**Background**

A builder of long CNC lathes needs a scraper belt chip conveyor with its own coolant tank. Operators now stop the lathe to rake out chips and top up coolant. We build machine-tool accessories: we cut, form, machine, weld and paint in house, and buy castings, forgings, mouldings, gears, springs, heat treatment, plating, drives and controls.

**Goals**

- Lift 90 litres an hour of loose, broken steel chips up to 80 mm long into a bin with its rim at 1000 mm. Drain them on the way.
- Return 80 l/min of coolant at 0.7 bar, with particles over 1.5 mm held back. The tank holds at least 80 litres. Strainers come out without tools.
- A jam does no damage, and the lathe's control learns of it and can reverse the belt.
- 200 a year, at a making cost of 7,000 euros at most.

**Constraints**

- The conveyor rolls sideways, from the lathe's rear, into a bay under its bed, 3400 mm long, 700 wide and 620 high. On the operator's side a casting 2150 mm long hangs down to 435 mm above the floor, starting 290 mm from the bay's open end.
- Starting 30 mm from that end, chips fall over 2500 mm and coolant over 3200 mm, both 550 mm wide.
- What stands outside the lathe's end is at most 2000 mm long, 1000 wide and 2200 high.
- Dry mass is at most 550 kg, and a crane can lift it.
- Whatever a bin can knock at the outlet takes 300 N in any direction.
- Moving parts are out of reach to ISO 13857. Guards over drives need a tool.
- The lathe supplies 3 x 400 V and 24 V DC, and holds the switchgear.
- It runs two shifts a day, wet with emulsion.

**Design reasoning**

Sizes are in mm unless a unit is given.

**1. What the belt has to pull**

I put a bar every 400 and run the belt at 48 mm/s, which is 432 bars an hour. On a 60° slope, with chips heaped 15° above level, the wedge ahead of a bar 328 long and 42 high is ½ × 42 × 42 × 328 = 0.29 litres. I count 0.25, so 108 litres an hour. For friction, wet chips and lift I allow 2000 N of pull, an estimate still to be tested. That is 2000 × 0.048 = 96 W, so a 0.18 kW gear motor does.

**2. A 60° climb, with the tank under it**

The head's underside must be at 1507 to leave room for a chute over the bin. The climb from 140 then takes 789 of length at 60°. At 45° it would take 1367, and the 1.80 m outside the lathe would become 2.38 m, over the limit.

The tank, 1000 x 700, wraps round the foot of the incline. A tank of that width beside the 424 casing would make 1124, also over the limit.

**3. Eight teeth, because of the casting**

Two roller chains of pitch 40 run over sprockets of 8 teeth, pitch radius 52.3. Twelve teeth would run more smoothly, but at a radius of 77.3 they part the two runs by 50 more. The hopper's near ledge would rise from 409 to 459 and hit the casting at 435. I accept the uneven chain speed.

The hopper is therefore lopsided: a tall far side to 605, and a low near ledge with a sealing angle up to 430. Chips fall between the upper run's bars, which leave 362 free. Beyond the chip zone a cover lies over the tail wheel, with slots that drain coolant.

**4. Bars that give way to trapped chips**

Each bar floats 5 in its slots and runs under 2 above the straight stretches of floor. Blade and stiffening flange are one bent sheet of S355MC, 4 thick. The chains run on S355 flat-bar rails, which can wear without the casing wearing.

**5. A jam ends in a clutch**

The motor gives 90 Nm at 18 rpm; a 14:28 chain drive makes that 180 Nm at 9 rpm. Work needs 2000 × 0.0523 = 105 Nm. A toothed clutch on the drive shaft is set to skip at 180 Nm, which limits the pull to 180 / 0.0523 = 3440 N; I count 3450 N. In a tooth's worst position the lever is only 0.0523 × cos 22.5° = 0.0483, and the pull 3730 N. If one chain takes it all, its 20 kN breaking load is still 5.4 times that.

An inductive sensor counts bars. It gives one pulse in 8.3 s, so the control learns of a jam only after that time, and the clutch skips meanwhile.

The motor stands on a console above the head. In line with the shaft it would reach 666 from the centre. With the hose 408 out on the other side, that makes 1074, over the width limit.

**6. Chain wear moves the whole drive**

Motor, shaft, bearings and wiper sit on one hood that slides on the head, so the drive chain keeps its length. It travels 65 to tighten, which takes up 130 of 11,200, or 1.2 %.

**7. Coolant leaves sideways, high up**

Holes in the swept floor would have fines scraped into them. Instead coolant leaves through upright slots of 5 in the far wall, with the sill at 260. The price is about 0.418 × 3.24 × 0.117 m = 158 litres standing in the trough, and more in the incline's foot.

It then passes a lift-out basket and a lift-out sieve, both with slots of 1.2, to an immersion pump. Both are stainless, since paint would narrow the slots. Filled to the basket's rim at 305, the tank holds 0.694 × 0.994 × 0.165 m = 114 litres, less about 17 for the casing's foot: 97 litres.

The wall that holds the sieve has no overflow, through which a blinded sieve would let chips reach the pump. Instead the pump empties its own room until the level switch stops it. Down to the probe's end at 165 that is 0.501 × 0.339 × 0.14 m = 24 litres at most. Spread over 0.38 m² of tank and 1.35 m² of trough they add 14, so the coolant comes to rest at 319, under the tank's edge at 364.

**8. The last drips**

Chips drop from the head onto a perforated slide at 50°. A tray below it drains through a hose to the tank. Bolted arms and a cross bar hold the chute against knocks.

**9. Processes with hardly any tooling**

At 200 a year and 7,000 euros, press tools and castings don't pay back. Casing, hopper and tank are laser-cut, bent and welded from painted S235, 3 thick where they carry load and 2 in the hopper. A stainless casing loses on price. Of the parts we make, only the strainers are stainless.

**Making**

- Sheet parts: laser and press brake. Strainer screens and slide: punched, then bent.
- Chain rails, cover pads, cover and foot lugs: sawn flat, square and round bar, bent or tapped where needed.
- Belt sprockets: laser-cut from 12 mm wear steel of 450 HB, welded with preheat to turned S355 hubs. Bores are finished after welding.
- Shafts, clutch and drive sprockets: turned and milled C45, with clutch teeth and sprocket teeth hardened.
- Chute: zinc-plated, with an oiled slide and a painted cross bar.
- Bought: gear motor, pump, chains, flange bearings, castors, feet, sensors, sockets, hose, fittings and fasteners.

**Assembly**

1. Weld floor, walls and trough. Add guide shoes, rails from the bottom up, then the hopper.
2. Weld the tank round the foot, test for leaks, paint.
3. Fit castors, feet, tail wheel and grease line.
4. Build shaft, bearings and wiper into the hood, and slide it onto the head.
5. Thread and close both chains, bolt on the bars, tension.
6. Fit clutch, console with motor, drive chain and guard.
7. Fit covers, strainers, lids, pump, chute and hose. Run wet.

**Check against the brief**

- Chips, 90 l/h: 108 by calculation; to be tested, as is how well they drain.
- Chip length 80: met, with 362 between bars.
- Bin rim 1000: met. The chute's lowest edge is at 1111 and its hose clip at about 1080; from there the hose hangs behind the bin.
- Coolant, 80 l/min at 0.7 bar: the pump is rated 100 l/min at 0.8 bar; to be tested at the lathe. I estimate the trough's level at 317, or 344 with half the grating blocked, under the casing's lowest open edge at 368; to be tested.
- Particles over 1.5: met with slots of 1.2. A blinded basket overflows to the sieve; behind a blinded sieve the level switch stops the pump, and the tank holds what backs up.
- Tank, 80 litres: met, 97 when filled to 305. Above the sill at 260 the trough fills with it.
- Strainers out without tools: met, basket and sieve lie under loose lids.
- Jam: clutch, bar counting and reversal are provided; to be tested.
- Bay: met. Hopper 3303 long and 611 high, upstand 430 under the casting, castors sweep 664.
- Chip and coolant zones: met. Behind the front wall's flange the inlet is open for 2520 and the hopper for 3280, and the width is 565.
- Outside the lathe: met, as yet without the guard at the outlet. 1.80 m long with the take-up fully out, 860 wide, 1976 high.
- Dry mass, 550 kg: estimated at 430 without the guard at the outlet; to be weighed with it. An eye bolt on the incline and a sling round the trough are there to lift it from one hook. The bolt's axis leans 61° toward the tail, and DIN 580 allows a pull 45° off it at most. With the hook no more than 1500 above the bolt, and the centre of gravity by my estimate 900 behind it, the pull leans atan(900 / 1500) = 31° the same way and is 30° off the axis; at half those 900 it would be 44°. The bar that holds the bolt has to be checked, and then the lift tested.
- Knock of 300 N: the arms reach 166 MPa sideways; the whole chute is to be tested, and so is the guard at the outlet.
- ISO 13857: the grating's slots of 5 lie 11 or more from the chain; the whole machine is to be assessed. The outlet fails: the bars turn about 400 above the chute's lowest edge, and an arm reaches 850. Outlet and bin need a fixed guard with an interlocked door that stops the belt; its size has to be worked out within the room outside the lathe. Guards over drives need a tool: met, they are screwed on.
- Supply: met, 0.18 and 0.37 kW at 400 V, sensors at 24 V.
- Two shifts in emulsion: to be tested.
- Cost at 200 a year: not costed; parts and hours have to be added up against the 7,000 euros before release. Sheet work with hardly any tooling, painted mild steel and bought drives serve it.

**Weak spots I accept**

- The slide's last 77 slope only 22°, so chips may linger there. If they pile up in the test, that end has to be made steeper.
- There is no brake. Gearing and friction hold the belt.
- A blinded sieve cuts off the coolant until it is rinsed. The lathe's control has to halt the cut when the level switch stops the pump. The buyer has yet to say whether it will, so this stays open. Lifted at once, the sieve would let up to 24 litres rush into the pump's room, chips and all. So it has to be brushed in place, with the pump switched off, until the levels are even, and only then lifted out.
- When the levelling feet touch the floor, only 18 of thread is left in their lugs. Uneven floors need packing.

**Open points**

The model that follows doesn't yet have this:

- Guard at the outlet: holds up release.

The buyer has yet to confirm that the lathe's control halts the cut when the level switch stops the pump.

design.py (build123d, millimetres) builds the pieces and their assembly, and ends with product, the parts list, where each made piece names the folder of its shop programs. Its other words: bodies: what moves as one, the first standing still; joins: how the copies of a body hold; joints: a tree, each at 0 in the pose drawn; after: joints that move first; holds_by: the pair that keeps a setting, or hand, or load; stops: copies that meet at the end of a range; loops: pins that close a linkage; couples: gears, screws, belts and cables; followers: pushed along until they touch; springs: their two ends; cables: drawn only; order: each copy with the way it comes from, and how far; show: about six seconds of the product at work; comes_out: pulls right out; along: threaded on before the wire is fixed; in_place: wound, tied or threaded where it sits; yearly: how many are made in a year; spec: the ratings, loads, sizes and flows of such a product; turn: leaves its place by turning; drives: what moves each axis; tools: tool points with their payload; harnesses: wires and cables with their ends, holds and runs, cut to length. Part 1 of 5:

FILE: design.py
"""Scraper chip conveyor with coolant tank. x runs across the belt, y from the tank's front wall toward the tail."""

import math

from build123d import *


CLEAR = {4: 4.5, 5: 5.5, 6: 6.6, 8: 9, 10: 11}  # clearance holes by the screw's size, ISO 273
NUT_HOLE = {8: 10.5, 10: 12.5}  # holes that centre a weld nut, DIN 929

# ---- Casing
SHEET = 3
CORNER_R, WINDOW_R = 3, 10  # corners of covers, and of the openings under them
HALF = 212  # half of the width outside
INSIDE = HALF - SHEET
BASE_Z = 140  # underside of the trough
TROUGH_H = 156
MID = TROUGH_H / 2  # midway between the two runs, above the underside
INCLINE = 60
FOOT_Y = 772  # where the undersides of trough and incline meet
HEAD_Z = 1507  # underside of the head
HEAD_TOP = 1720
KNEE_Y = FOOT_Y - (HEAD_Z - BASE_Z) / math.tan(math.radians(INCLINE))
MITRE = math.tan(math.radians(INCLINE / 2))
FOOT_R = 328
FOOT_CENTRE = (FOOT_Y + FOOT_R * MITRE, BASE_Z + FOOT_R)
KNEE_R = 180
TROUGH_Y = 1040  # the open trough begins
TAIL_END = 4340
OUTLET_Y = -430  # the floor ends
WALL_FRONT = -661
NIP_GUARD_X = (145, 168)  # inner edge of the floor's horns, under the hubs and at the front
BROW, THROAT, INSTEP = (104, HEAD_TOP), (793, 491), (TROUGH_Y, 368)  # corners of the side walls' upper edge
SLOPE = math.degrees(math.atan2(THROAT[1] - BROW[1], THROAT[0] - BROW[0]))
BROW_R = 10
COVER_T, COVER_HALF, COVER_HOLE = 2, HALF - 2, 7
COVER_FRONT = -445
COVER_STRIP = (25, 6)
COVER_SCREW_X = INSIDE - COVER_STRIP[0] / 2
HEAD_COVER_SCREWS = (-170, 70)
INCLINE_COVER_L, INCLINE_COVER_T = 1410, 1.5
INCLINE_COVER_SCREWS = (60, 490, 920, 1350)
LIFT_AT, LIFT_BAR, EYE_THREAD = 300, (50, 25), 20  # the lifting point, down the incline's back
FOOT_COVER_L, FOOT_COVER_SKIRT, FOOT_COVER_EAR, EAR_W, COVER_LUG = 270, 14, 178, 28, 20
OVER_BARS_Z = 297  # lower edge of all that spans the return run, 4.5 above a bar whose rollers press on the top rails
TAIL_COVER_Y, TAIL_COVER_LIP = 3578, 58
TAIL_COVER_SCREWS, COVER_PAD_D = (3640, 3870, 4100), 16
COVER_DRAINS, COVER_DRAIN, COVER_DRAIN_PITCH, COVER_DRAIN_Y = 13, (60, 10), 20, TAIL_COVER_Y + 45  # behind the tail cover's lip
TAIL_PLATE_Y, TAIL_SWEEP = 4170, 73  # the floor's seam with the tail plate; from the tail axle back to that plate
SPILLWAY_Y, SPILLWAY_Z = 862, (260, 350)  # the trough's outlet through the far wall: its middle, its sill and its top
SPILL_COLUMNS, SPILL_PITCH, SPILL_SLOT_W = 25, 8, 5  # ISO 13857 allows slots of 6 at 10 from the chain
SPILL_LOW, SPILL_LAND = 72, 5  # its slots begin so far above the underside, and stay so far off the rails' welds
SPILLWAY_W = SPILL_COLUMNS * SPILL_PITCH + 2
TROUGH_DRAIN_AT = (-110, 1120)  # in the floor next to the tank, where the bars sweep over it
EARTH_AT = (760, 430)  # on the far side
FLANGE_T, FLANGE_W, FLANGE_H, FLANGE_Y = 6, 50, 47, (-690, -285)
FLANGE_X = HALF + FLANGE_W / 2
CHUTE_RAIL_SCREWS = (-660, -495, -330)

# ---- Rails: (height above the underside, thickness)
RAIL_W, WEAR_STRIP_W = 30, 12
WEAR_STRIP, HOLD_DOWN_RAIL, FOOT_RAIL, RETURN_RAIL, TOP_RAIL = (3, 10), (44, 4), (38.5, 6), (113, 4), (144, 4)
LEAD_IN_L, LEAD_IN, LEAD_IN_R, STRIP_RAMP = 25, 10, 20, 30  # length, angle and radius of a rail's flared end; angle of a wear strip's end
RAIL_FRONT = -428
SHOE_L, SHOE_H, SHOE_T, SHOE_RAMP = 90, 10, 8, 30  # side guides
HEAD_SHOES, TROUGH_SHOES = -350, (1250, 2650, 4050)

# ---- Hopper
HOPPER_FAR, HOPPER_NEAR, HOPPER_TOP, HOPPER_T, HOPPER_R = -313, 287, 605, 2, 4
SPLASH_FLANGE = 20
FAR_FALL, FAR_WALL_TOP = 60, 368
SHIELD_X, SHIELD_Z, SHIELD_FALL = 145, (OVER_BARS_Z, 366), 42  # over the far chain
FLARE_Z, FLARE_R = (274, 388), 6
LEDGE_Z, LEDGE_X = 409, 246
LIP_X, LIP_Z = 168, (SHIELD_Z[0], 313)  # the near slope ends in a lip that shields its chain and clears the bars
SEAL_X, SEAL_Y, SEAL_H = (254, 285), (1330, 3470), 21
TAIL_WALL_HOLES = [(192, 586), (-47, 545)]
RIB_T, RIB_SEAT, RIB_TOP, RIBS = 5, 7, 380, range(1360, TAIL_COVER_Y, 400)  # under the near slope

# ---- Belt: ISO 1977 M20 conveyor chain with rollers
PITCH, LINKS, BAR_EVERY, TEETH = 40, 280, 10, 8
ROLLER_D, PIN_D, INNER_W, PLATE_H, PLATE_T, PIN_L = 25, 6, 16, 18, 2.5, 32
OUTER_W = INNER_W + 4 * PLATE_T + 1
CHAIN_X = (400 - PIN_L) / 2
PITCH_R = PITCH / 2 / math.sin(math.pi / TEETH)
SPROCKET_T, SPROCKET_TIP, SPROCKET_BORE = 12, 59, 44
BAR_L, BAR_H, BAR_T, BAR_FLANGE = 328, 42, 4, 38  # the clutch's 3450 N on the middle of one bar give 245 MPa
BAR_TIP, BAR_BACK = 21, 2  # scraping edge beyond the pins; back of the blade ahead of the link's middle
BAR_SCREW_X, BAR_FLOAT, BAR_NOTCH, BAR_NOTCHES = 152, 5, (10, 7), (-75, 0, 75)
BAR_RELIEF_X, BAR_RELIEF_H, BAR_RELIEF_R = 142, 10, 1.5  # the heel is cut back over the hubs
HOLDER_T, HOLDER_H, HOLDER_FOOT = 10, 24, (5, 30)  # the clutch's whole 3450 N at one end of a bar's edge give 235 MPa
DRIVE_Y, DRIVE_Z = -502, HEAD_Z + MID
TAIL_Y, TAIL_Z = 4203.7, BASE_Z + MID
AXLE_D, AXLE_PLAY, AXLE_FLAT, BUSH_D, BUSH_L, BUSH_FLANGE = 20, 0.12, 7, 25, 25, (29, 2)
SHAFT_SEAL, THRUST_WASHER = (30, 7), (36, 1.5)  # outside and width
TAIL_TUBE_D, TAIL_TUBE_T, TAIL_HUB_D, TAIL_RECESS = 33.7, 4, 50, 6
PRESS, SLIP, WELD_GAP = 0.05, 0.05, 0.3  # fits, on the diameter
AXLE_SEAT_W, AXLE_SEAT_L, AXLE_SEAT_H, AXLE_HOLE = 16, 20, 30, 7

# ---- Grease line along the far wall, from a nipple over the tank to the tail axle
GREASE_THREAD, GREASE_PITCH, GREASE_THREAD_L = 8, 1, 14  # M8 x 1
GREASE_WAY_L, GREASE_HOLE_X, GREASE_HOLE_D, BANJO_HOLE = 75, -140, 3, 8.5
BANJO_W, BANJO_SEAT, BANJO_BOLT_L, BANJO_RING = 14, 16, 30, (8.2, 14, 1)
PIPE_D, PIPE_T, PIPE_R, PIPE_OFF, UNION_SEAT = 6, 1, 24, BANJO_RING[2] + BANJO_W / 2, 6
RISER_Y, NIPPLE_Z, NIPPLE_BLOCK_L = 1018, (410, 435), 30
PIPE_CLIPS, PIPE_CLIP_W, PIPE_CLIP_T, PIPE_CLIP_RISE = range(1150, 4000, 850), 12, 1, 14
CLIP_STUD_L, CLIP_STUD_THREAD = 10, 7.5

# ---- Drive frame, about the middle of the drive shaft
TAKE_UP = (-65, 20)  # tighter, which takes up 1.2 % of the chains' length, and slacker, to close them
SLIDE_X, SLIDE_T, SLIDE_WINDOW = HALF + 0.5, 8, ((-85, 85), (60, 120))  # the clamp screws draw the play shut
HOOD_X = SLIDE_X + SLIDE_T + SHEET
HOOD_Y, HOOD_Z = (-182, 132), (FLANGE_T + 0.1 - MID, 141.5)
ROOF_Z, HOOD_R = HOOD_Z[1] - SHEET, 7
HOOD_WINDOW, SLIDE_FRONT = ((-180, 180), (-2, 95)), -110
END_COVER_W, END_COVER_Z = 426, (-46, 114)
END_SCREWS = [(x, z) for x in (-200, 200) for z in (-35, 104)]
TYPE_PLATE, TYPE_PLATE_T, TYPE_PLATE_AT = (122, 154), 1, (-10, 33)
TYPE_RIVETS = [(TYPE_PLATE_AT[0] + x, TYPE_PLATE_AT[1] + z) for x in (-55, 55) for z in (-71, 71)]
SHAFT_BAR, SHAFT_D, JOURNAL_D, SHOULDER_X, SHAFT_X, CRANK_THREAD = 35, 30, 25, 205, (-330, 259), 16
KEY_W, KEY_H, KEY_L, KEY_DEPTH, HUB_KEY_DEPTH = 8, 7, 36, 4, 3.3  # DIN 6885
KEYWAY_R, KEY_CHAMFER = 0.5, 0.4
HUB_D, HUB_L = 52, 42
ROOT_R = 1  # at shoulders and at the roots of hardened teeth
KEY_X = CHAIN_X + SPROCKET_T / 2 - HUB_L / 2
BEARING_HOLES = [(y, z) for y in (-35, 35) for z in (-35, 35)]  # UCF 205
BEARING_FLANGE, BEARING_GRUB = 14, 30.5
CLAMP_AT, CLAMP_SLOT, CLAMP_SLOT_W = (120, 5), 159, 10.5
SHAFT_SLOT_W, SHAFT_NOTCH_W, CONSOLE_NOTCH_W = 30, 34, 62  # the shaft's way into casing, hood and console
ROD_X, ROD_Z, ROD_BLOCK_Y, ROD_END, ROD_PITCH = FLANGE_X, -48, (102, 127), 314, 1.5
ROD_BLOCK_X, ROD_BLOCK_H = (HOOD_X, HOOD_X + 28), 25
CLAMP_PLATE, CLAMP_PLATE_T = (80, 48), 10
CONSOLE_X, CONSOLE_Y, CONSOLE_Z, CONSOLE_T = 266, (-129, 134), (-66, 183), 5
CONSOLE_HOLES = [(y, 152) for y in (-114, 114)]
CONSOLE_FRONT_HOLES = [(x, 169) for x in (-205, -183, -150, -17, 167)] + [(-167, 164)]
CONSOLE_GAP, CONSOLE_LINTEL, GREASE_NOTCH_AT, GREASE_NOTCH = 3, 154, 4, (20, 24)
CONSOLE_RIB_H = 18
POSTS = [(x, y) for x in (-208, 208) for y in (-113, 113)]
POST_D, POST_H = 18, CONSOLE_Z[1] - CONSOLE_T - HOOD_Z[1]
MOTOR_H = 110
MOTOR_Z = CONSOLE_Z[1] + MOTOR_H
MOTOR_FEET, MOTOR_FOOT_T = [(x, y) for x in (-200, -35) for y in (-90, 90)], 22
WIPER_AT, WIPER_HALF, WIPER_STOP, HANGER_X = (-148, 15), 135, 30, 195
WIPER_LEG, WIPER_LEAN, WIPER_KNEE, WIPER_TIP = (-44, 15.5), 15, (86, -10), (88, -22)  # about the wiper's rod
WIPER_SWING, SWING_SCREW_Y = 42.3, -95  # a screw through the roof stops it well short of dead centre
STOP_D, STOP_H, STOP_TIP_R, STOP_STUD = 20, 24, 4, 18  # the wiper's rubber stop
HANGER_T, HANGER_W, HANGER_EYE, HANGER_Z = 12, 25, 10, (-15, ROOF_Z - WIPER_AT[1])
WIPER_TUBE_D, WIPER_TUBE_T, WIPER_TUBE_END, WIPER_ROD_D = 16, 2, HANGER_X - HANGER_T / 2 - 0.5, 11.5
BLIND_M6 = 15  # depth of the thread
MONITOR_AT, MONITOR_GAP = (100, 22), 2

# ---- Terminal boxes of both motors, and the sockets that close them
BOX, BOX_ROOM, BOX_DEPTH, SOCKET_PLATE_T = (94, 100), (70, 72), 28, 6
BOX_SCREWS = [(u, v) for u in (-36, 14) for v in (-44, 44)]
BOX_EARTH, RING_LUG_T = (10, -24), 0.8  # the earth screw on the box's floor
SOCKET_AXIS, SOCKET_INSERT, SOCKET_MOUTH = 27.5, 14, 46
MOTOR_BOX_AT, PUMP_BOX_AT, PUMP_BOX_TURN = (52, 84, -5), (0, 100, 145), 26

# ---- Chain drive, ISO 606 08B-1, and overload clutch; OUT is the distance from the middle on the far side
DRIVE_PITCH, DRIVE_ROLLER, DRIVE_LINKS, DRIVE_TOOTH_W = 12.7, 8.51, 68, 7.2
DRIVE_SEAT = DRIVE_ROLLER / 2 + 0.15
MOTOR_TEETH, MOTOR_TIP_D, CLUTCH_TEETH, CLUTCH_TIP_D = 14, 62, 28, 119
CHAIN_OUT = 303
CLUTCH_OUT, CLUTCH_FACE, CLUTCH_PIN_OUT = 261, 288, 274
CLUTCH_D, SLEEVE_D, CLUTCH_THREAD, CLUTCH_PITCH, CLUTCH_PIN_D = 98, 42, 40, 1.5, 8
DISC_OUT, DISC_HUB_D, CLUTCH_BUSH_D = CLUTCH_OUT + 5, 56, 48
CLUTCH_PLAY = 0.15  # 0.1 of it is left once the bush is pressed in
DOGS, DOG_W, DOG_H, DOG_FLANK, DOG_BORE = 6, 16, 4, 45, 78
GROOVE_W, GROOVE_H = DOG_W + 0.1, DOG_H + 0.5
WHEEL_OUT = CHAIN_OUT + DRIVE_TOOTH_W / 2
SPRING_OUT, SPRING_D, SPRING_WIRE, SPRING_COILS, SPRING_FREE, SPRING_FITTED = WHEEL_OUT + 3, 66, 9, 3, 84, 64  # 2400 N, and 2890 with the wheel lifted
NUT_OUT, NUT_H, NUT_AF = SPRING_OUT + SPRING_FITTED, 14, 65
THREAD_OUT, RELIEF_W, SLEEVE_END = NUT_OUT - 4, 4, NUT_OUT + NUT_H + 6
MOTOR_SHOULDER_OUT, MOTOR_KEY_OUT, MOTOR_HUB_D = 262, 288, 42
IDLER_AT, IDLER_D, IDLER_BORE, IDLER_W, IDLER_SLOT = (34.6, 150), 40, 16, 22, 40
IDLER_PIN_D, IDLER_PIN_BORE = 24, 10.5
SLOT_WASHER = (11, 34, 3)  # ISO 7094; keeps fingers out of the idler's slot
IDLER_END = CHAIN_OUT + IDLER_W / 2 + 0.2
GUARD_OUT, GUARD_T, GUARD_PLAY, GUARD_SLOT = 400, 2, 1, (56, 26)
GUARD_SIDE = [(35, -71), (105, -54), (123, 9), (68, 391)]  # one half of the guard's outline, from below
GUARD_POSTS = [(-92, 50), (92, 50), (0, 365)]
GUARD_POST_D, GUARD_POST_L = 14, GUARD_OUT - CONSOLE_X - 2 * GUARD_T
GUARD_SCREWS = [(y, z + step) for y, z in GUARD_POSTS[:2] for step in (-22, 22)]

# ---- Near wall of the head
DUCT_AT, DUCT_SLOPE, DUCT_L, DUCT_W, DUCT_H, DUCT_FLANGE = (56, 1515), -61.2, 1275, 32, 20, 13
DUCT_TABS, DUCT_TAB = (20, 200, 465, 755, 1015, 1230), (30, 3)
BRACKET_Y, BRACKET_Z, BRACKET_H, BRACKET_SHEET = (-92, -74, 16), (1575, 1712), 15, 1.5
BRIDGE_L, BRIDGE_W, BRIDGE_H, BRIDGES = 34, 9, 4, [(-9, BRACKET_Z[0] + 17 + 21.5 * k) for k in range(5)]
BRACKET_SCREWS = [(-84, 1591), (-84, 1691)]
PLUG_AT, HOUSING, HOUSING_DEPTH = (-55, 1670), (22, 68), 29  # the monitor's socket
HOUSING_ROOM, WIRING_X, MOUTH_X, SOCKET_SCREWS, SOCKET_THREAD_L = (16, 48), (4, 19), 22, (-29, 29), 9
GLAND_X, GLAND_TOP, LATCH_STUD, LEAD_D = 16, 55, (8, 0), 5
CLIP_AT, CLIP_T, CLIP_DIP, CLIP_TURN = (COVER_SCREW_X + 4, -150, HEAD_TOP + 19), 2, 22, 20

# ---- Chute
CHUTE_X, CHUTE_T = 266, 2
CHEEK = [(-435, 1516, 4), (-421, 1500), (-377, 1343), (-574, 1109, 10), (-601, 1120), (-623, 1122), (-623, 1305)]
TRAY = [(-622, 1125), (-566, 1119), (-378, 1343), (-421, 1498)]
SIEVE, SIEVE_T = [(-610, 1146), (-606, 1157), (-535, 1186), (-403, 1342)], 1.5
SIEVE_STRIP = [(-618, 1128), (-590, 1152), (-594, 1161.8)]
SIEVE_HOLE, SIEVE_PITCH, SIEVE_COLUMNS = 3, (5.5, 4.8), 90
HANGER_PIN, SIEVE_PIN = (-432, 1491), (-509, 1246)
ARM_AT, ARM_ANGLE, ARM_ENDS, ARM_W, ARM_T = (-423, 1413), 159, (-15, 300), 30, 5
ARM_CHEEK, ARM_SPARE, ARM_BRACE, ARM_BAR = (0, 58), 118, 198, 282  # holes along the arm
BRACE_ANGLE, BRACE_L, BRACE_W, BRACE_T = -63, 126, 20, 3
CHUTE_RAIL_Y, CHUTE_RAIL_W, CHUTE_RAIL_H = (-692, -298), 40, 32
SIEVE_LUG_T, SIEVE_LUG_W, SIEVE_LUG_EDGE, SIEVE_LUG_R = 6, 30, 10, 8
CROSS_BAR_T, CROSS_BAR_LAP, RIVET_D, RIVETS, RIVET_PITCH = 3, 14, 3, 7, 85
CROSS_STRIP, CROSS_FLANGE = (2 * CHUTE_X, 12), (410, 20)
BUFFER, BUFFER_T = (34, 26), 2
BUFFER_SPACER = (6.4, 12, 1.6)  # takes the screw's force, and leaves the rubber squeezed by a fifth
SPARE_RAIL_HOLES = (-675, -495, -315)
SPOUT_AT, SPOUT_D, SPOUT_BORE, SPOUT_R, SPOUT_L = (248, 40), 25, 21, 15.5, 62  # under the tray's lip
HOSE_D, HOSE_START, HOSE_CLAMP_AT, HOSE_BEND = 35, 31, 50, (105, 125)  # along the spout; the first bend with its radius
HOSE_LOOP = [((329, -286, 900), 460), ((413, -353, 529), 300), ((209, -321, 247), 480), ((-155, -165, 175), 300)]  # corners and radii
CREST_X, CREST_R, CREST_RISE, CREST_FALL, CREST_LEGS = -325, 125, 15, 60, (150, 130)  # where the hose passes over the tank's front wall
CREST_SKEW, CREST_DIP = 30, 4  # it crosses that wall's inner edge toward the far side, and already falling

# ---- Tank
TANK_X, TANK_L, TANK_Z = (-412, 288), 1000, (BASE_Z - SHEET, 367)
RIM = 24
GUTTER_W, GUTTER_Z, GUTTER_T = 10, (348, 358), 1.5
LID_TOP = TANK_Z[1] + SHEET
LID_SEAM_X, LID_SEAM_Y, LID_END, LID_INSET, LID_GAP, LID_R = 58, 327, 636, 9, 2, 2
LID_EDGE, FAR_LID_X, FINGER_D = TANK_X[1] - LID_INSET, (TANK_X[0] + LID_INSET, -HALF - LID_GAP), 24
FINGER_HOLES = {"pump": (14, 254), "middle": (-80, 476), "far": (-298, 587)}
DECK_WINDOWS = [(x, y) for x, spans in (((90, 240), [(40, 610)]), ((-195, 44), [(20, 313), (343, 610)]), ((-370, -232), [(200, 313), (343, 985)])) for y in spans]
LID_SCREW_X = 272
LID_SCREWS, STRIP_SCREWS = [(LID_SCREW_X, 18), (LID_SCREW_X, 580)], [(LID_SCREW_X, 652)]
PUMP_LID_SCREWS, LID_HOOKS = [(-203, 150), (-203, 280)], (50, 210)
HOOK_T, HOOK_L, HOOK_H, HOOK_NOSE, HOOK_GAP = 6, 30, 15, 10, SHEET + 0.6
LID_PIN_D, LID_PIN_L, LID_PIN_INSET = 6, 8, 6  # in two corners of the window under a loose lid
TONGUE_X, TONGUE_L, TONGUE_RISE, KNOB_Y = (-347, FAR_LID_X[1]), 175, 11, -132  # the hose lid's tongue
HOSE_GAP = (-222, 85)  # the tank's far front corner is open up to here
PUMP_AT, COLLAR_D, COLLAR_T, COLLAR_H, RING_T, PUMP_FLANGE_T = (-83, 120), 194, 4, 100, 8, 10
PUMP_OPENING, PUMP_CIRCLE, OUTLET_H, OUTLET_FACE = 140, 168, 26, 96
UNION_L, ELBOW_LEG, ELBOW_SEAT, NIPPLE_LEAN = 39, 40, 20, 33
SWITCH_AT, SWITCH_SCREWS, PROBE_HOLE = (140, 290), (-36, 36), 18
PORT_AT, DRAIN_AT, SUMP_DRAIN_AT = (125, 462), (420, 172), (30, 250)
G1, G1_PITCH, SOCKET_D, SOCKET_H, SEAL_T, PORT_HOLE = 33.25, 2.309, 54, 20, 2, 36
BULKHEAD_X, BULKHEAD_Y, WEIR_H, OVERFLOW_Z = -218, 344, 40, 305  # the last is the basket's rim, to which the tank is filled
TANK_SIEVE_X, TANK_SIEVE_W, TANK_SIEVE_TOP, TANK_SIEVE_LIP, TANK_SIEVE_LAP, GUIDE_W = -75, 220, 359, 20, 12, 18
TANK_SIEVE_GRIP, TANK_SIEVE_LEAD, GUIDE_H, GUIDE_PLAY = 30, 8, 200, 4
SCREEN_T, SLOT_W, SLOT_L, SLOT_PITCH, SLOT_ROWS, SLOT_ROW_PITCH, TANK_SLOTS, BASKET_SLOTS = 1, 1.2, 40, 3.5, 3, 46, 55, 105
BASKET_Y, BASKET_L, BASKET_W, BASKET_FLOOR, BASKET_END_T, BASKET_PLAY, BASKET_LAP = 780, 400, 130, 155, 1.5, 0.5, (4, 20)
BASKET_OFF = COVER_LUG + 4  # from the casing, so that the basket rises straight through the deck and past the foot cover's lug
HANDLE_D, HANDLE_Z, BASKET_SEAT_W, BASKET_SEAT_T, BASKET_END_PLAY = 12, 335, 10, 6, 1
ELBOW_AT, ELBOW_D, ELBOW_BORE, ELBOW_R, ELBOW_THREAD = (370, 272), 33.7, 27, 38, 14
LUG_W, LUG_Z, FOOT_LIFT = 30, (174, 228), 108
FEET = [(TANK_X[1] - LUG_W / 2, -LUG_W / 2), (TANK_X[0] + LUG_W / 2, -LUG_W / 2)]

# ---- Castors: (x, y, swivel)
CASTOR_H, WHEEL_D, TRAIL, CASTOR_PLATE_T = 125, 100, 38, 3
CASTOR_HOLES = [(x, y) for x in (-30, 30) for y in (-40, 40)]
CASTOR_INSET, CASTOR_Y, CASTOR_BASE = 100, 345, 400  # under the tank
TANK_CASTORS = [(x, CASTOR_Y + y, 55) for x in (TANK_X[1] - CASTOR_INSET, TANK_X[0] + CASTOR_INSET) for y in (-CASTOR_BASE / 2, CASTOR_BASE / 2)]
CASTOR_BAR_L, CASTOR_BAR_X, CASTOR_BAR_WAIST, PLATE_R = 524, (-45, CASTOR_INSET - SHEET), (60, 290), 6
OUTRIGGER_X, OUTRIGGER_Y, OUTRIGGER_BASE, OUTRIGGER_L, OUTRIGGER_EDGE = 243, 3005, 410, 530, 47
OUTRIGGER_TIE, OUTRIGGER_WAIST = (320, 40, BASE_Z - CASTOR_H), (203, 320)
TAIL_CASTORS = [(x, OUTRIGGER_Y + y, 0) for x in (OUTRIGGER_X, -OUTRIGGER_X) for y in (-OUTRIGGER_BASE / 2, OUTRIGGER_BASE / 2)]

CUT = Mode.SUBTRACT
SIDES = (1, -1)  # near, far
X, Y, Z = Vector(1, 0, 0), Vector(0, 1, 0), Vector(0, 0, 1)


# ================================================================ Features

def outline(plane, points):
    """A closed sketch through (u, v) or (u, v, corner radius)."""
    corners = []
    for k, point in enumerate(points):
        before, at, after = (Vector(*points[i % len(points)][:2]) for i in (k - 1, k, k + 1))
        if len(point) == 2:
            corners.append([at])
            continue
        a, b = (before - at).normalized(), (after - at).normalized()
        half = math.acos(a.dot(b)) / 2
        reach, depth = point[2] / math.tan(half), point[2] / math.sin(half) - point[2]
        corners.append([at + a * reach, at + (a + b).normalized() * depth, at + b * reach])
    with BuildSketch(plane) as sketch:
        with BuildLine():
            for corner, following in zip(corners, corners[1:] + corners[:1]):
                if len(corner) == 3:
                    ThreePointArc(*corner)
                Line(corner[-1], following[0])
        make_face()
    return sketch.sketch


def folded(points, thickness):
    """The section of a folded sheet. The points run along one face, with the metal on their left; a third number is a bend's inside radius, else one thickness."""
    spots = [Vector(*p[:2]) for p in points]
    lefts = [Z.cross((b - a).normalized()) for a, b in zip(spots, spots[1:])]
    face, back = [], []
    for point, at, a, b in zip(points, spots, lefts[:1] + lefts, lefts + lefts[-1:]):
        across = at + (a + b) * (thickness / (1 + a.dot(b)))
        inner, turn = point[2] if len(point) > 2 else thickness, a.cross(b).Z
        radii = ((), ()) if abs(turn) < 1e-9 else ((inner + thickness,), (inner,))[::1 if turn > 0 else -1]
        face.append((at.X, at.Y, *radii[0]))
        back.append((across.X, across.Y, *radii[1]))
    return face + back[::-1]


def across(axis, at):
    """The sketch plane square to an axis: (y, z) across X, (x, z) across Y, (x, y) across Z."""
    return Plane.YZ.offset(at) if axis == X else Plane.XZ.offset(-at) if axis == Y else Plane.XY.offset(at)


def prism(axis, start, end, points, mode=Mode.ADD):
    """Extrudes an outline along an axis."""
    extrude(outline(across(axis, start), points), end - start, dir=axis, mode=mode)


def rounds(axis, start, end, diameter, places=((0, 0),), mode=Mode.ADD):
    """Extrudes circles along an axis."""
    with BuildSketch(across(axis, start)) as sketch:
        with Locations(*places):
            Circle(diameter / 2)
    extrude(sketch.sketch, end - start, dir=axis, mode=mode)


def holes(axis, start, end, diameter, places=((0, 0),)):
    rounds(axis, start, end, diameter, places, CUT)


def slots(axis, start, end, length, width, places, angle=0, mode=CUT):
    with BuildSketch(across(axis, start)) as sketch:
        with Locations(*places):
            SlotOverall(length, width, rotation=angle)
    extrude(sketch.sketch, end - start, dir=axis, mode=mode)


def windows(axis, start, end, size, places, radius=0, mode=CUT):
    with BuildSketch(across(axis, start)) as sketch:
        with Locations(*places):
            RectangleRounded(*size, radius) if radius else Rectangle(*size)
    extrude(sketch.sketch, end - start, dir=axis, mode=mode)


def rectangle(u, v, *radius):
    return [(u[0], v[0], *radius), (u[1], v[0], *radius), (u[1], v[1], *radius), (u[0], v[1], *radius)]


def block(x, y, z, mode=Mode.ADD):
    prism(Z, *z, rectangle(x, y), mode)


def row(count, pitch):
    """Evenly spaced places about zero."""
    return [pitch * (k - (count - 1) / 2) for k in range(count)]


def polar(radius, angle, centre=(0, 0)):
    return centre[0] + radius * math.cos(math.radians(angle)), centre[1] + radius * math.sin(math.radians(angle))


def hexagon(start, end, flats, mode=Mode.ADD):
    prism(Z, start, end, [polar(flats / math.sqrt(3), 60 * k) for k in range(6)], mode)


def chamfered(points):
    """An outline through (u, v) or (u, v, chamfer); a negative chamfer stands for a fillet, and is handed on as the corner's radius."""
    corners = []
    for k, (u, v, *size) in enumerate(points):
        before, at, after = (Vector(*points[i % len(points)][:2]) for i in (k - 1, k, k + 1))
        if size and size[0] > 0:
            corners += [tuple(at + (other - at).normalized() * size[0])[:2] for other in (before, after)]
        else:
            corners.append((u, v, *map(abs, size)))
    return corners


def both_ends(half):
    """A section of (radius, along) that is alike on both sides of its middle."""
    return half + [(radius, -along, *corner) for radius, along, *corner in half[::-1]]


def turned(profile, mode=Mode.ADD, axis=Z):
    """Revolves an outline of (radius, along) about Z or X."""
    revolve(outline(Plane.XZ if axis == Z else Plane.ZX, profile), Axis((0, 0, 0), axis), mode=mode)


def blind_thread(axis, mouth, depth, size, pitch):
    """A tapped hole whose core is drilled three pitches deeper; the depth counts along the axis."""
    holes(axis, mouth, mouth + depth, size)
    holes(axis, mouth, mouth + depth + math.copysign(3 * pitch, depth), round(size - pitch, 1))


def tooth_form(teeth, pitch, seat, tip):
    """A sprocket's outline with a roller seat on +u: each flank is an arc about the next seat."""
    half = 180 / teeth
    radius = pitch / 2 / math.sin(math.radians(half))
    upper, lower = polar(radius, half), polar(radius, -half)
    rise = math.degrees(math.asin((tip - upper[0]) / (pitch - seat)))
    flank = [polar(pitch - seat, 90 - rise * k, lower) for k in (1, 0.5, 0)]
    with BuildSketch() as sketch:
        with BuildLine():
            for k in range(teeth):
                leading = [Vector(u, -v).rotate(Axis.Z, (2 * k + 1) * half) for u, v in flank]
                trailing = [Vector(u, v).rotate(Axis.Z, (2 * k + 1) * half) for u, v in flank]
                ThreePointArc(*leading)
                Line(leading[0], trailing[0])
                ThreePointArc(*trailing)
                ThreePointArc(trailing[2], polar(radius - seat, (2 * k + 2) * half), leading[2].rotate(Axis.Z, 2 * half))
        make_face()
    return sketch.sketch


def perforated(start, end, margin):
    """A field of staggered holes across the chute, between two points of a sieve's underside, and the same field unpierced."""
    along = Vector(0, end[0] - start[0], end[1] - start[1])
    plane = Plane(Vector(0, *start) + along / 2, x_dir=X, z_dir=X.cross(along))
    rim = Wire.make_rect(2 * (CHUTE_X - margin), along.length - 2 * margin)
    rows = int((along.length - 2 * margin) / SIEVE_PITCH[1])
    centres = [((i - SIEVE_COLUMNS / 2 + 0.25 + j % 2 / 2) * SIEVE_PITCH[0], (j - (rows - 1) / 2) * SIEVE_PITCH[1]) for j in range(rows) for i in range(SIEVE_COLUMNS)]
    punched = [Wire.make_circle(SIEVE_HOLE / 2, Plane(centre)) for centre in centres]
    return [Solid.extrude(plane * face, plane.z_dir * SIEVE_T) for face in (Face(rim, punched), Face(rim))]


def grille(axis, start, end):
    """The air inlet of a fan cowl: square meshes within a circle, round a ring on four spokes."""
    with BuildSketch(across(axis, start)) as sketch:
        with GridLocations(10.5, 10.5, 8, 8):
            Rectangle(8.5, 8.5)
        Circle(42.5, mode=Mode.INTERSECT)
        Rectangle(21, 21, mode=CUT)
        Circle(9)
        Circle(6, mode=CUT)
        Rectangle(20, 2, mode=CUT)
        Rectangle(2, 20, mode=CUT)
        Circle(3.5)
    extrude(sketch.sketch, end - start, dir=axis, mode=CUT)


def facing(at, way):
    """A place whose z axis points the given way."""
    return Location(Plane(at, x_dir=Y if abs(way.X) > 0.5 else X, z_dir=way))


BOX_THREADS, BOX_THREAD_L = [((*at, 0), 5, 0.8) for at in BOX_SCREWS] + [((*BOX_EARTH, -BOX_DEPTH), 4, 0.7)], 14  # mouth, size, pitch
MOTOR_BOX = facing(MOTOR_BOX_AT, Y)
PUMP_BOX = Rot(0, 0, PUMP_BOX_TURN) * facing(PUMP_BOX_AT, Y) * Rot(0, 0, 180)


def terminal_box(place):
    """A motor's terminal box, open toward the place's z axis and tapped for the socket and the earth screw."""
    for (length, width), depth, mode in ((BOX, 50, Mode.ADD), (BOX_ROOM, BOX_DEPTH, CUT)):
        with BuildSketch(Plane(place)) as sketch:
            RectangleRounded(length, width, 5)
        extrude(sketch.sketch, -depth, mode=mode)
    for at, size, _ in BOX_THREADS:
        with Locations(place * Pos(*at)):
            Cylinder(size / 2, BOX_THREAD_L, align=(Align.CENTER, Align.CENTER, Align.MAX), mode=CUT)


# ================================================================ The courses of the chains

def course(height, thickness, front, rear):
    """The way of a strip that follows head, incline and trough at a height above their underside, with its bends' inside radii."""
    return [(front, HEAD_Z + height), (KNEE_Y + height * MITRE, HEAD_Z + height, KNEE_R + height),
            (FOOT_Y + height * MITRE, BASE_Z + height, FOOT_R - height - thickness), (rear, BASE_Z + height)]


def upper_course(height, thickness, front):
    """The same through head and incline only. It ends as far above the lower bend as the trough begins behind it."""
    tangent = polar(FOOT_R - height, 270 - INCLINE, FOOT_CENTRE)
    return [*course(height, thickness, front, TROUGH_Y)[:2], polar(TROUGH_Y - FOOT_CENTRE[0], 180 - INCLINE, tangent)]


def foot_course(height, thickness):
    """The way round the lower bend only; it curves on at both ends, as a lead-in."""
    radius, half = FOOT_R - height, math.radians(INCLINE / 2 + LEAD_IN)
    corner, leg = polar(radius / math.cos(half), 270 - INCLINE / 2, FOOT_CENTRE), radius * math.tan(half) + LEAD_IN_L
    return [polar(leg, 180 - INCLINE - LEAD_IN, corner), (*corner, radius - thickness), polar(leg, LEAD_IN, corner)]


def flared(way):
    """Bends the level end of a way up, as a lead-in."""
    *before, (y, z) = way
    ahead = math.copysign(1, y - before[-1][0])
    bend = (y - ahead * LEAD_IN_L, z)
    return [*before, (*bend, LEAD_IN_R), polar(LEAD_IN_L, 90 - ahead * (90 - LEAD_IN), bend)]


def foot_level(y, height):
    """The z at which a course passes y in the lower bend."""
    return FOOT_CENTRE[1] - math.sqrt(max((FOOT_R - height) ** 2 - (FOOT_CENTRE[0] - y) ** 2, 0))


def track(wheels):
    """The way round wheels given as (y, z, radius), negative where it turns clockwise: a function from the distance run to y + iz."""
    centres, radii, legs = [complex(y, z) for y, z, _ in wheels], [r for *_, r in wheels], []
    gaps = [(centres[(k + 1) % len(wheels)] - centres[k], radii[(k + 1) % len(wheels)] - radii[k]) for k in range(len(wheels))]
    spans = [math.sqrt(abs(gap) ** 2 - step ** 2) for gap, step in gaps]
    ways = [gap / complex(span, step) for (gap, step), span in zip(gaps, spans)]
    for k, way in enumerate(ways):
        n = (k + 1) % len(wheels)
        turn = ways[n] / way
        wrap = math.atan2(turn.imag, turn.real) * math.copysign(1, radii[n]) % math.tau
        legs += [(spans[k], centres[k] - 1j * way * radii[k], way, 0), (wrap * abs(radii[n]), centres[n], way, radii[n])]
    whole = sum(leg[0] for leg in legs)

    def point(run):
        run %= whole
        for length, origin, way, radius in legs:
            if run <= length + 1e-9:
                return origin - 1j * way * radius * math.e ** (1j * run / radius) if radius else origin + way * run
            run -= length
    return point, whole


def laid(wheels, pitch, links, start=0):
    """The pins of a chain laid along a track, and by how much its end overruns its beginning."""
    point, whole = track(wheels)
    pins, run = [point(start)], start
    for _ in range(links):
        run += pitch
        while abs(short := pitch - abs(point(run) - pins[-1])) > 1e-6:
            run += short
        pins.append(point(run))
    return pins, run - start - whole


def belt_pins(travel=0):
    """The belt's pins, from the top of the drive sprockets toward the tail. Its slack gathers in the return run's lower bend."""
    knee, foot, slack = (KNEE_Y - KNEE_R * MITRE, HEAD_Z - KNEE_R), FOOT_CENTRE, 0
    for _ in range(5):
        pins, over = laid([(DRIVE_Y, DRIVE_Z, -PITCH_R), (*knee, -KNEE_R - MID - PITCH_R), (*foot, FOOT_R - MID - PITCH_R + slack),
                           (TAIL_Y, TAIL_Z, -PITCH_R), (*foot, MID - PITCH_R - FOOT_R), (*knee, KNEE_R + MID - PITCH_R)], PITCH, LINKS, travel)
        slack += over / math.radians(INCLINE)
    return pins


def drive_chain_pins():
    """The drive chain's pins about the drive shaft: up the tight side, over the motor sprocket and back past the idler."""
    big, small = (DRIVE_PITCH / 2 / math.sin(math.pi / teeth) for teeth in (CLUTCH_TEETH, MOTOR_TEETH))
    bend = IDLER_D / 2 + 7
    for _ in range(8):
        pins, over = laid([(0, 0, -big), (0, MOTOR_Z, -small), (*IDLER_AT, bend)], DRIVE_PITCH, DRIVE_LINKS, -big * math.asin((big - small) / MOTOR_Z))
        bend += 2 * over
    return pins


def heading(a, b):
    return math.degrees(math.atan2((b - a).imag, (b - a).real))


def phase(pins, centre, toward):
    """The angle about a sprocket's centre of the pin that is seated furthest toward one side."""
    return heading(centre, max(pins, key=lambda pin: (pin / toward).real))


# ================================================================ Casing

FAR_FOOT = (-INSIDE - HOPPER_T, FAR_WALL_TOP)  # where the far hopper side stands on the trough wall
FAR_KNEE_Z, FAR_SEAM_Z = (FAR_WALL_TOP + (FAR_FOOT[0] - x) * math.tan(math.radians(FAR_FALL)) for x in (HOPPER_FAR, -HALF))
INLET_RUN = (TROUGH_Y, TAIL_COVER_Y - 1)
INCLINE_TOP = Location((0, *BROW), (SLOPE, 0, 0))  # y runs down the incline's upper edge
FOOT_TOP = Location((0, *THROAT), (heading(complex(*THROAT), complex(*INSTEP)), 0, 0))  # y runs down the foot's upper edge
TROUGH_RUN = (TROUGH_Y, TAIL_END - SHEET)
FLARE = math.atan2(HOPPER_NEAR - HALF, FLARE_Z[1] - FLARE_Z[0])
NEAR_SLOPE = [(LIP_X + HOPPER_T, LIP_Z[1]), (LEDGE_X, LEDGE_Z - HOPPER_T)]  # underside of the near hopper side
NEAR_RISE = heading(*(complex(*point) for point in NEAR_SLOPE))
RAIL_END = TAIL_Y - SPROCKET_TIP  # all rails stop short of the tail wheel, which lifts straight out
WEAR_STRIP_WAY = upper_course(*WEAR_STRIP, OUTLET_Y)
HOLD_DOWN_RAIL_WAY = flared(upper_course(*HOLD_DOWN_RAIL, RAIL_FRONT)[::-1])[::-1]
FOOT_RAIL_WAY = foot_course(*FOOT_RAIL)
TROUGH_RAIL_WAY = flared([(y, BASE_Z + HOLD_DOWN_RAIL[0]) for y in (TROUGH_Y, RAIL_END)])
RETURN_RAIL_WAY = course(*RETURN_RAIL, RAIL_FRONT, RAIL_END)
TOP_RAIL_WAY = flared(course(*TOP_RAIL, OUTLET_Y, RAIL_END))
TAIL_CHEEK_X = INSIDE + HOPPER_T
TAIL_CHEEK_Z = (FLARE_Z[0] + (TAIL_CHEEK_X - HALF + SHEET / math.cos(FLARE)) / math.tan(FLARE), LIP_Z[1] + (TAIL_CHEEK_X - NEAR_SLOPE[0][0]) * math.tan(math.radians(NEAR_RISE)))
COVER_PAD_H = OVER_BARS_Z - BASE_Z - sum(TOP_RAIL)
COVER_STRIP_WAY = [polar(INCLINE_COVER_L, SLOPE, BROW), (*BROW, BROW_R + COVER_STRIP[1]), (COVER_FRONT, HEAD_TOP)]


def make_trough_floor():
    with BuildPart() as floor:
        block((-INSIDE, INSIDE), (TROUGH_Y, TAIL_PLATE_Y), (BASE_Z, BASE_Z + SHEET))  # welded between the walls instead of folded with them
        holes(Z, BASE_Z, BASE_Z + SHEET, PORT_HOLE, [TROUGH_DRAIN_AT])
    return floor.part


def make_tail_plate():
    """Carries the floor on round the tail wheel, 3.5 off the bars, which so sweep the trough to its end. The tail cover lies on its flange; the room behind it is dry, and open below."""
    with BuildPart() as plate:
        back, floor = TAIL_Y + TAIL_SWEEP, BASE_Z + SHEET
        prism(X, -INSIDE, INSIDE, folded([(TROUGH_RUN[1], OVER_BARS_Z), (back, OVER_BARS_Z), (back, floor, TAIL_Z - floor), (TAIL_PLATE_Y, floor)], SHEET))
    return plate.part


def make_near_trough_wall():
    """Flares out under the hopper's ledge."""
    with BuildPart() as wall:
        prism(Y, *TROUGH_RUN, folded([(HALF, BASE_Z), (HALF, FLARE_Z[0], FLARE_R), (HOPPER_NEAR, FLARE_Z[1], FLARE_R), (HOPPER_NEAR, LEDGE_Z - HOPPER_T)], SHEET))
    return wall.part


def make_far_trough_wall():
    with BuildPart() as wall:
        block((-HALF, -INSIDE), TROUGH_RUN, (BASE_Z, FAR_WALL_TOP))
        holes(X, -HALF, -INSIDE, BANJO_HOLE, [(TAIL_Y, TAIL_Z)])
    return wall.part


def spillway():
    """A grating of upright slots, under, between and over the return run's rails. It keeps fingers out and coarse chips in, and reaches 45 above the rim of a full basket."""
    edges = [SPILL_LOW, *[height for rail in (RETURN_RAIL, TOP_RAIL) for height in (rail[0] - SPILL_LAND, sum(rail) + SPILL_LAND)], FOOT_R]
    with BuildSketch(across(X, 0)) as sketch:
        for y in (SPILLWAY_Y + step for step in row(SPILL_COLUMNS, SPILL_PITCH)):
            for under, over in zip(edges[::2], edges[1::2]):
                low, high = max(round(foot_level(y, under)), SPILLWAY_Z[0]), min(round(foot_level(y, over)), SPILLWAY_Z[1])
                if high - low >= 2 * SPILL_SLOT_W:
                    with Locations((y, (low + high) / 2)):
                        Rectangle(SPILL_SLOT_W, high - low)
    extrude(sketch.sketch, SHEET, dir=X, mode=CUT)


def make_side_wall(near=False):
    """One side of foot, incline and head. The drive shaft and the clamp screw travel in its slots; the far one lets the coolant out into the strainer basket."""
    with BuildPart() as wall:
        prism(X, 0, SHEET, [(TROUGH_Y, BASE_Z), INSTEP, THROAT, (*BROW, BROW_R), (WALL_FRONT, HEAD_TOP), (WALL_FRONT, HEAD_Z), (KNEE_Y, HEAD_Z, KNEE_R), (FOOT_Y, BASE_Z)])
        slots(X, 0, SHEET, 2 * (DRIVE_Y + TAKE_UP[1] - WALL_FRONT) + SHAFT_SLOT_W, SHAFT_SLOT_W, [(WALL_FRONT, DRIVE_Z)])
        slots(X, 0, SHEET, CLAMP_SLOT, CLAMP_SLOT_W, [(DRIVE_Y + CLAMP_AT[0] + TAKE_UP[0] - 5 + CLAMP_SLOT / 2, DRIVE_Z + CLAMP_AT[1])])
        if near:
            holes(X, 0, SHEET, CLEAR[5], BRACKET_SCREWS)
        else:
            spillway()
    return wall.part


def make_near_wall():
    return make_side_wall(near=True)


def make_far_wall():
    return make_side_wall()


def make_floor_sheet():
    """Beside the outlet it runs on in two horns, which cover the nips of chains and sprockets from below."""
    with BuildPart() as floor:
        prism(X, -INSIDE, INSIDE, folded(course(0, SHEET, WALL_FRONT, TROUGH_Y), SHEET))
        edge = [(NIP_GUARD_X[1], WALL_FRONT), (NIP_GUARD_X[0], DRIVE_Y + TAKE_UP[0] - HUB_D / 2), (NIP_GUARD_X[0], OUTLET_Y, WINDOW_R)]
        prism(Z, HEAD_Z, HEAD_Z + SHEET, edge + [(-x, *rest) for x, *rest in edge[::-1]], CUT)
    return floor.part


def make_wear_strip():
    """The lower run's rollers ride on it up the incline and over the knee; its lower end is ground to a ramp."""
    with BuildPart() as strip:
        toe, reach = WEAR_STRIP_WAY[-1], 4 * WEAR_STRIP[1]
        prism(X, -WEAR_STRIP_W / 2, WEAR_STRIP_W / 2, folded(WEAR_STRIP_WAY, WEAR_STRIP[1]))
        prism(X, -WEAR_STRIP_W, WEAR_STRIP_W, [toe, polar(reach, 180 - INCLINE - STRIP_RAMP, toe), polar(reach, 0, toe)], CUT)
    return strip.part


def make_trough_strip():
    """The wear strip of the trough, with a ramp at each end."""
    with BuildPart() as strip:
        floor, top, ramp = BASE_Z + WEAR_STRIP[0], BASE_Z + sum(WEAR_STRIP), WEAR_STRIP[1] / math.tan(math.radians(STRIP_RAMP))
        prism(X, -WEAR_STRIP_W / 2, WEAR_STRIP_W / 2, [(TROUGH_Y, floor), (RAIL_END, floor), (RAIL_END - ramp, top), (TROUGH_Y + ramp, top)])
    return strip.part


def make_hold_down_rail():
    """Stands 6 above the lower run's rollers in incline and head, and bears only when a bar climbs a heap."""
    with BuildPart() as rail:
        prism(X, -RAIL_W / 2, RAIL_W / 2, folded(HOLD_DOWN_RAIL_WAY, HOLD_DOWN_RAIL[1]))
    return rail.part


def make_trough_rail():
    """The hold-down rail of the trough."""
    with BuildPart() as rail:
        prism(X, -RAIL_W / 2, RAIL_W / 2, folded(TROUGH_RAIL_WAY, HOLD_DOWN_RAIL[1]))
    return rail.part


def make_foot_rail():
    """The chain's pull holds the rollers against it in the lower bend. No wear strip lies under it, so they have 10.5 of room. It is tacked on gauge blocks that stand on the floor."""
    with BuildPart() as rail:
        prism(X, -RAIL_W / 2, RAIL_W / 2, folded(FOOT_RAIL_WAY, FOOT_RAIL[1]))
    return rail.part


def make_return_rail():
    with BuildPart() as rail:
        prism(X, -RAIL_W / 2, RAIL_W / 2, folded(RETURN_RAIL_WAY, RETURN_RAIL[1]))
    return rail.part

def make_top_rail():
    """Keeps the return run down."""
    with BuildPart() as rail:
        prism(X, -RAIL_W / 2, RAIL_W / 2, folded(TOP_RAIL_WAY, TOP_RAIL[1]))
    return rail.part


def make_guide_shoe():
    """Welded to the wall, 1 off the ends of the chain's pins: it keeps the rollers on their rails and leads the links onto the teeth."""
    with BuildPart() as shoe:
        back, face = ((SHOE_L + side * SHOE_T / math.tan(math.radians(SHOE_RAMP))) / 2 for side in SIDES)
        prism(Z, -SHOE_H / 2, SHOE_H / 2, [(0, -back), (0, back), (-SHOE_T, face), (-SHOE_T, -face)])
    return shoe.part


def make_cover_pad():
    """Stands on the top rail, and holds the tail cover clear of the bars."""
    with BuildPart() as pad:
        rounds(Z, -COVER_PAD_H, 0, COVER_PAD_D)
        holes(Z, -COVER_PAD_H, 0, 5)  # M5
    return pad.part


def make_hopper_rib():
    """Stands on the flared wall; the near top rail lies in its notch, and the hopper's slope on its back."""
    with BuildPart() as rib:
        seat, (x, z), rise = BASE_Z + TOP_RAIL[0], NEAR_SLOPE[0], math.tan(math.radians(NEAR_RISE))
        notch = [(INSIDE, seat), (INSIDE - RIB_SEAT, seat), (INSIDE - RIB_SEAT, seat - RIB_SEAT)]
        on_wall = [(HALF - SHEET / math.cos(FLARE) + (height - FLARE_Z[0]) * math.tan(FLARE), height) for height in (seat - RIB_SEAT, RIB_TOP)]
        prism(Y, 0, RIB_T, [*notch, *on_wall, (x + (RIB_TOP - z) / rise, RIB_TOP), (INSIDE, z + (INSIDE - x) * rise)])
    return rib.part


def make_cover_strip():
    """Flat bar inside the wall's upper edge, tapped for the covers."""
    with BuildPart() as strip:
        width, thickness = COVER_STRIP
        prism(X, -width / 2, width / 2, folded(COVER_STRIP_WAY, thickness))
        holes(Z, HEAD_TOP - thickness, HEAD_TOP, 6, [(0, y) for y in HEAD_COVER_SCREWS])  # M6
        with Locations(*[INCLINE_TOP * Pos(0, y) for y in INCLINE_COVER_SCREWS]):
            Hole(3, thickness)
    return strip.part


def make_foot_cover():
    """Comes off for work on the lower bend: folded down over the walls, with an ear for a screw on each side."""
    with BuildPart() as cover:
        outer, ear = HALF + 2 * COVER_T, (FOOT_COVER_EAR - EAR_W / 2, FOOT_COVER_EAR + EAR_W / 2)
        prism(Y, COVER_T, ear[0] - 3 * COVER_T, folded([(outer, -FOOT_COVER_SKIRT), (outer, COVER_T), (-outer, COVER_T), (-outer, -FOOT_COVER_SKIRT)], COVER_T))
        block((-COVER_HALF, COVER_HALF), (COVER_T, FOOT_COVER_L), (0, COVER_T))
        prism(Z, 0, COVER_T, rectangle((-HALF - COVER_LUG, HALF + COVER_LUG), ear, CORNER_R))
        holes(Z, 0, COVER_T, COVER_HOLE, [(side * (HALF + COVER_LUG / 2), FOOT_COVER_EAR) for side in SIDES])
    return cover.part


def make_cover_lug():
    with BuildPart() as lug:
        windows(Z, -COVER_LUG, 0, (COVER_LUG,) * 2, [(0, 0)], mode=Mode.ADD)
        holes(Z, -COVER_LUG, 0, 6)  # M6
    return lug.part


def make_head_cover():
    with BuildPart() as cover:
        prism(Z, 0, COVER_T, rectangle((-COVER_HALF, COVER_HALF), (COVER_FRONT, BROW[0]), CORNER_R))
        holes(Z, 0, COVER_T, COVER_HOLE, [(side * COVER_SCREW_X, y) for side in SIDES for y in HEAD_COVER_SCREWS])
    return cover.part


def make_incline_cover():
    with BuildPart() as cover:
        prism(Z, 0, INCLINE_COVER_T, rectangle((-COVER_HALF, COVER_HALF), (1, math.dist(BROW, THROAT) - COVER_T), CORNER_R))
        holes(Z, 0, INCLINE_COVER_T, COVER_HOLE, [(side * COVER_SCREW_X, y) for side in SIDES for y in INCLINE_COVER_SCREWS])
        holes(Z, 0, INCLINE_COVER_T, LIFT_BAR[0], [(0, LIFT_AT)])
    return cover.part


def make_lifting_bar():
    """Ties the side walls together and takes the eye bolt; a sling round the trough, behind the outriggers, lifts the tail."""
    with BuildPart() as bar:
        width, thickness = LIFT_BAR
        block((-INSIDE, INSIDE), (-width / 2, width / 2), (-thickness, 0))
        holes(Z, -thickness, 0, EYE_THREAD)  # M20
    return bar.part


def make_eye_bolt():
    """DIN 580 M20, with its ring in the plane of the pull."""
    with BuildPart() as bolt:
        turned(chamfered([(0, -30), (EYE_THREAD / 2, -30, 2), (EYE_THREAD / 2, 0), (20, 0), (20, 8), (10, 14), (0, 14)]))
        with Locations(facing((0, 0, 37), X)):
            Torus(28, 8)
    return bolt.part


def make_tail_cover():
    """Lies over the tail wheel; its upturned edge keeps chips in the open inlet, and what lands on it drains between the chains."""
    with BuildPart() as cover:
        prism(X, 1 - INSIDE, INSIDE - 1, folded([(TAIL_COVER_Y, TAIL_COVER_LIP), (TAIL_COVER_Y, 0), (TAIL_END - SHEET - 1, 0)], COVER_T))
        holes(Z, 0, COVER_T, COVER_HOLE, [(side * (INSIDE - RAIL_W / 2), y) for side in SIDES for y in TAIL_COVER_SCREWS])
        slots(Z, 0, COVER_T, *COVER_DRAIN, [(x, COVER_DRAIN_Y) for x in row(COVER_DRAINS, COVER_DRAIN_PITCH)], 90)
    return cover.part


def make_tail_cheek():
    """Beside the tail cover it carries the near wall on upright, from the flare to the hopper's slope, and holds the top rail."""
    with BuildPart() as cheek:
        block((INSIDE, TAIL_CHEEK_X), (INLET_RUN[1], TROUGH_RUN[1]), TAIL_CHEEK_Z)
    return cheek.part


def make_far_hopper_side():
    with BuildPart() as side:
        prism(Y, *TROUGH_RUN, folded([(HOPPER_FAR, HOPPER_TOP), (HOPPER_FAR, FAR_KNEE_Z, HOPPER_R), FAR_FOOT], HOPPER_T))
    return side.part


def make_chain_shield():
    """Carries the hopper's far slope on over the chain, along the open inlet."""
    with BuildPart() as shield:
        lip, (low, high) = -SHIELD_X - HOPPER_T, SHIELD_Z
        knee = high - (INSIDE + lip) * math.tan(math.radians(SHIELD_FALL))
        prism(Y, *INLET_RUN, folded([(-INSIDE, high), (lip, knee, HOPPER_R), (lip, low)], HOPPER_T))
    return shield.part


def make_near_hopper_side():
    with BuildPart() as side:
        lip, top = NEAR_SLOPE
        prism(Y, *TROUGH_RUN, folded([(lip[0], LIP_Z[0]), (*lip, HOPPER_R), (*top, HOPPER_R), (HOPPER_NEAR, top[1])], HOPPER_T))
        with Locations(Location((TAIL_CHEEK_X, INLET_RUN[1], TAIL_CHEEK_Z[1]), (0, -NEAR_RISE, 0))):  # room for the tail cover
            Box(150, TAIL_END, 80, align=(Align.MAX, Align.MIN, Align.CENTER), mode=CUT)
    return side.part


def make_hopper_angle():
    """Closes the gap between the hopper's ledge and the lathe's bed."""
    with BuildPart() as angle:
        prism(Y, *SEAL_Y, folded([(SEAL_X[0], LEDGE_Z + SEAL_H), (SEAL_X[0], LEDGE_Z), (SEAL_X[1], LEDGE_Z)], COVER_T))
    return angle.part


def hopper_end(*radius):
    """The upper outline of the hopper's two end walls."""
    return [(HOPPER_NEAR, FLARE_Z[1]), (HOPPER_NEAR, HOPPER_TOP, *radius), (HOPPER_FAR, HOPPER_TOP, *radius), (HOPPER_FAR, FAR_KNEE_Z)]
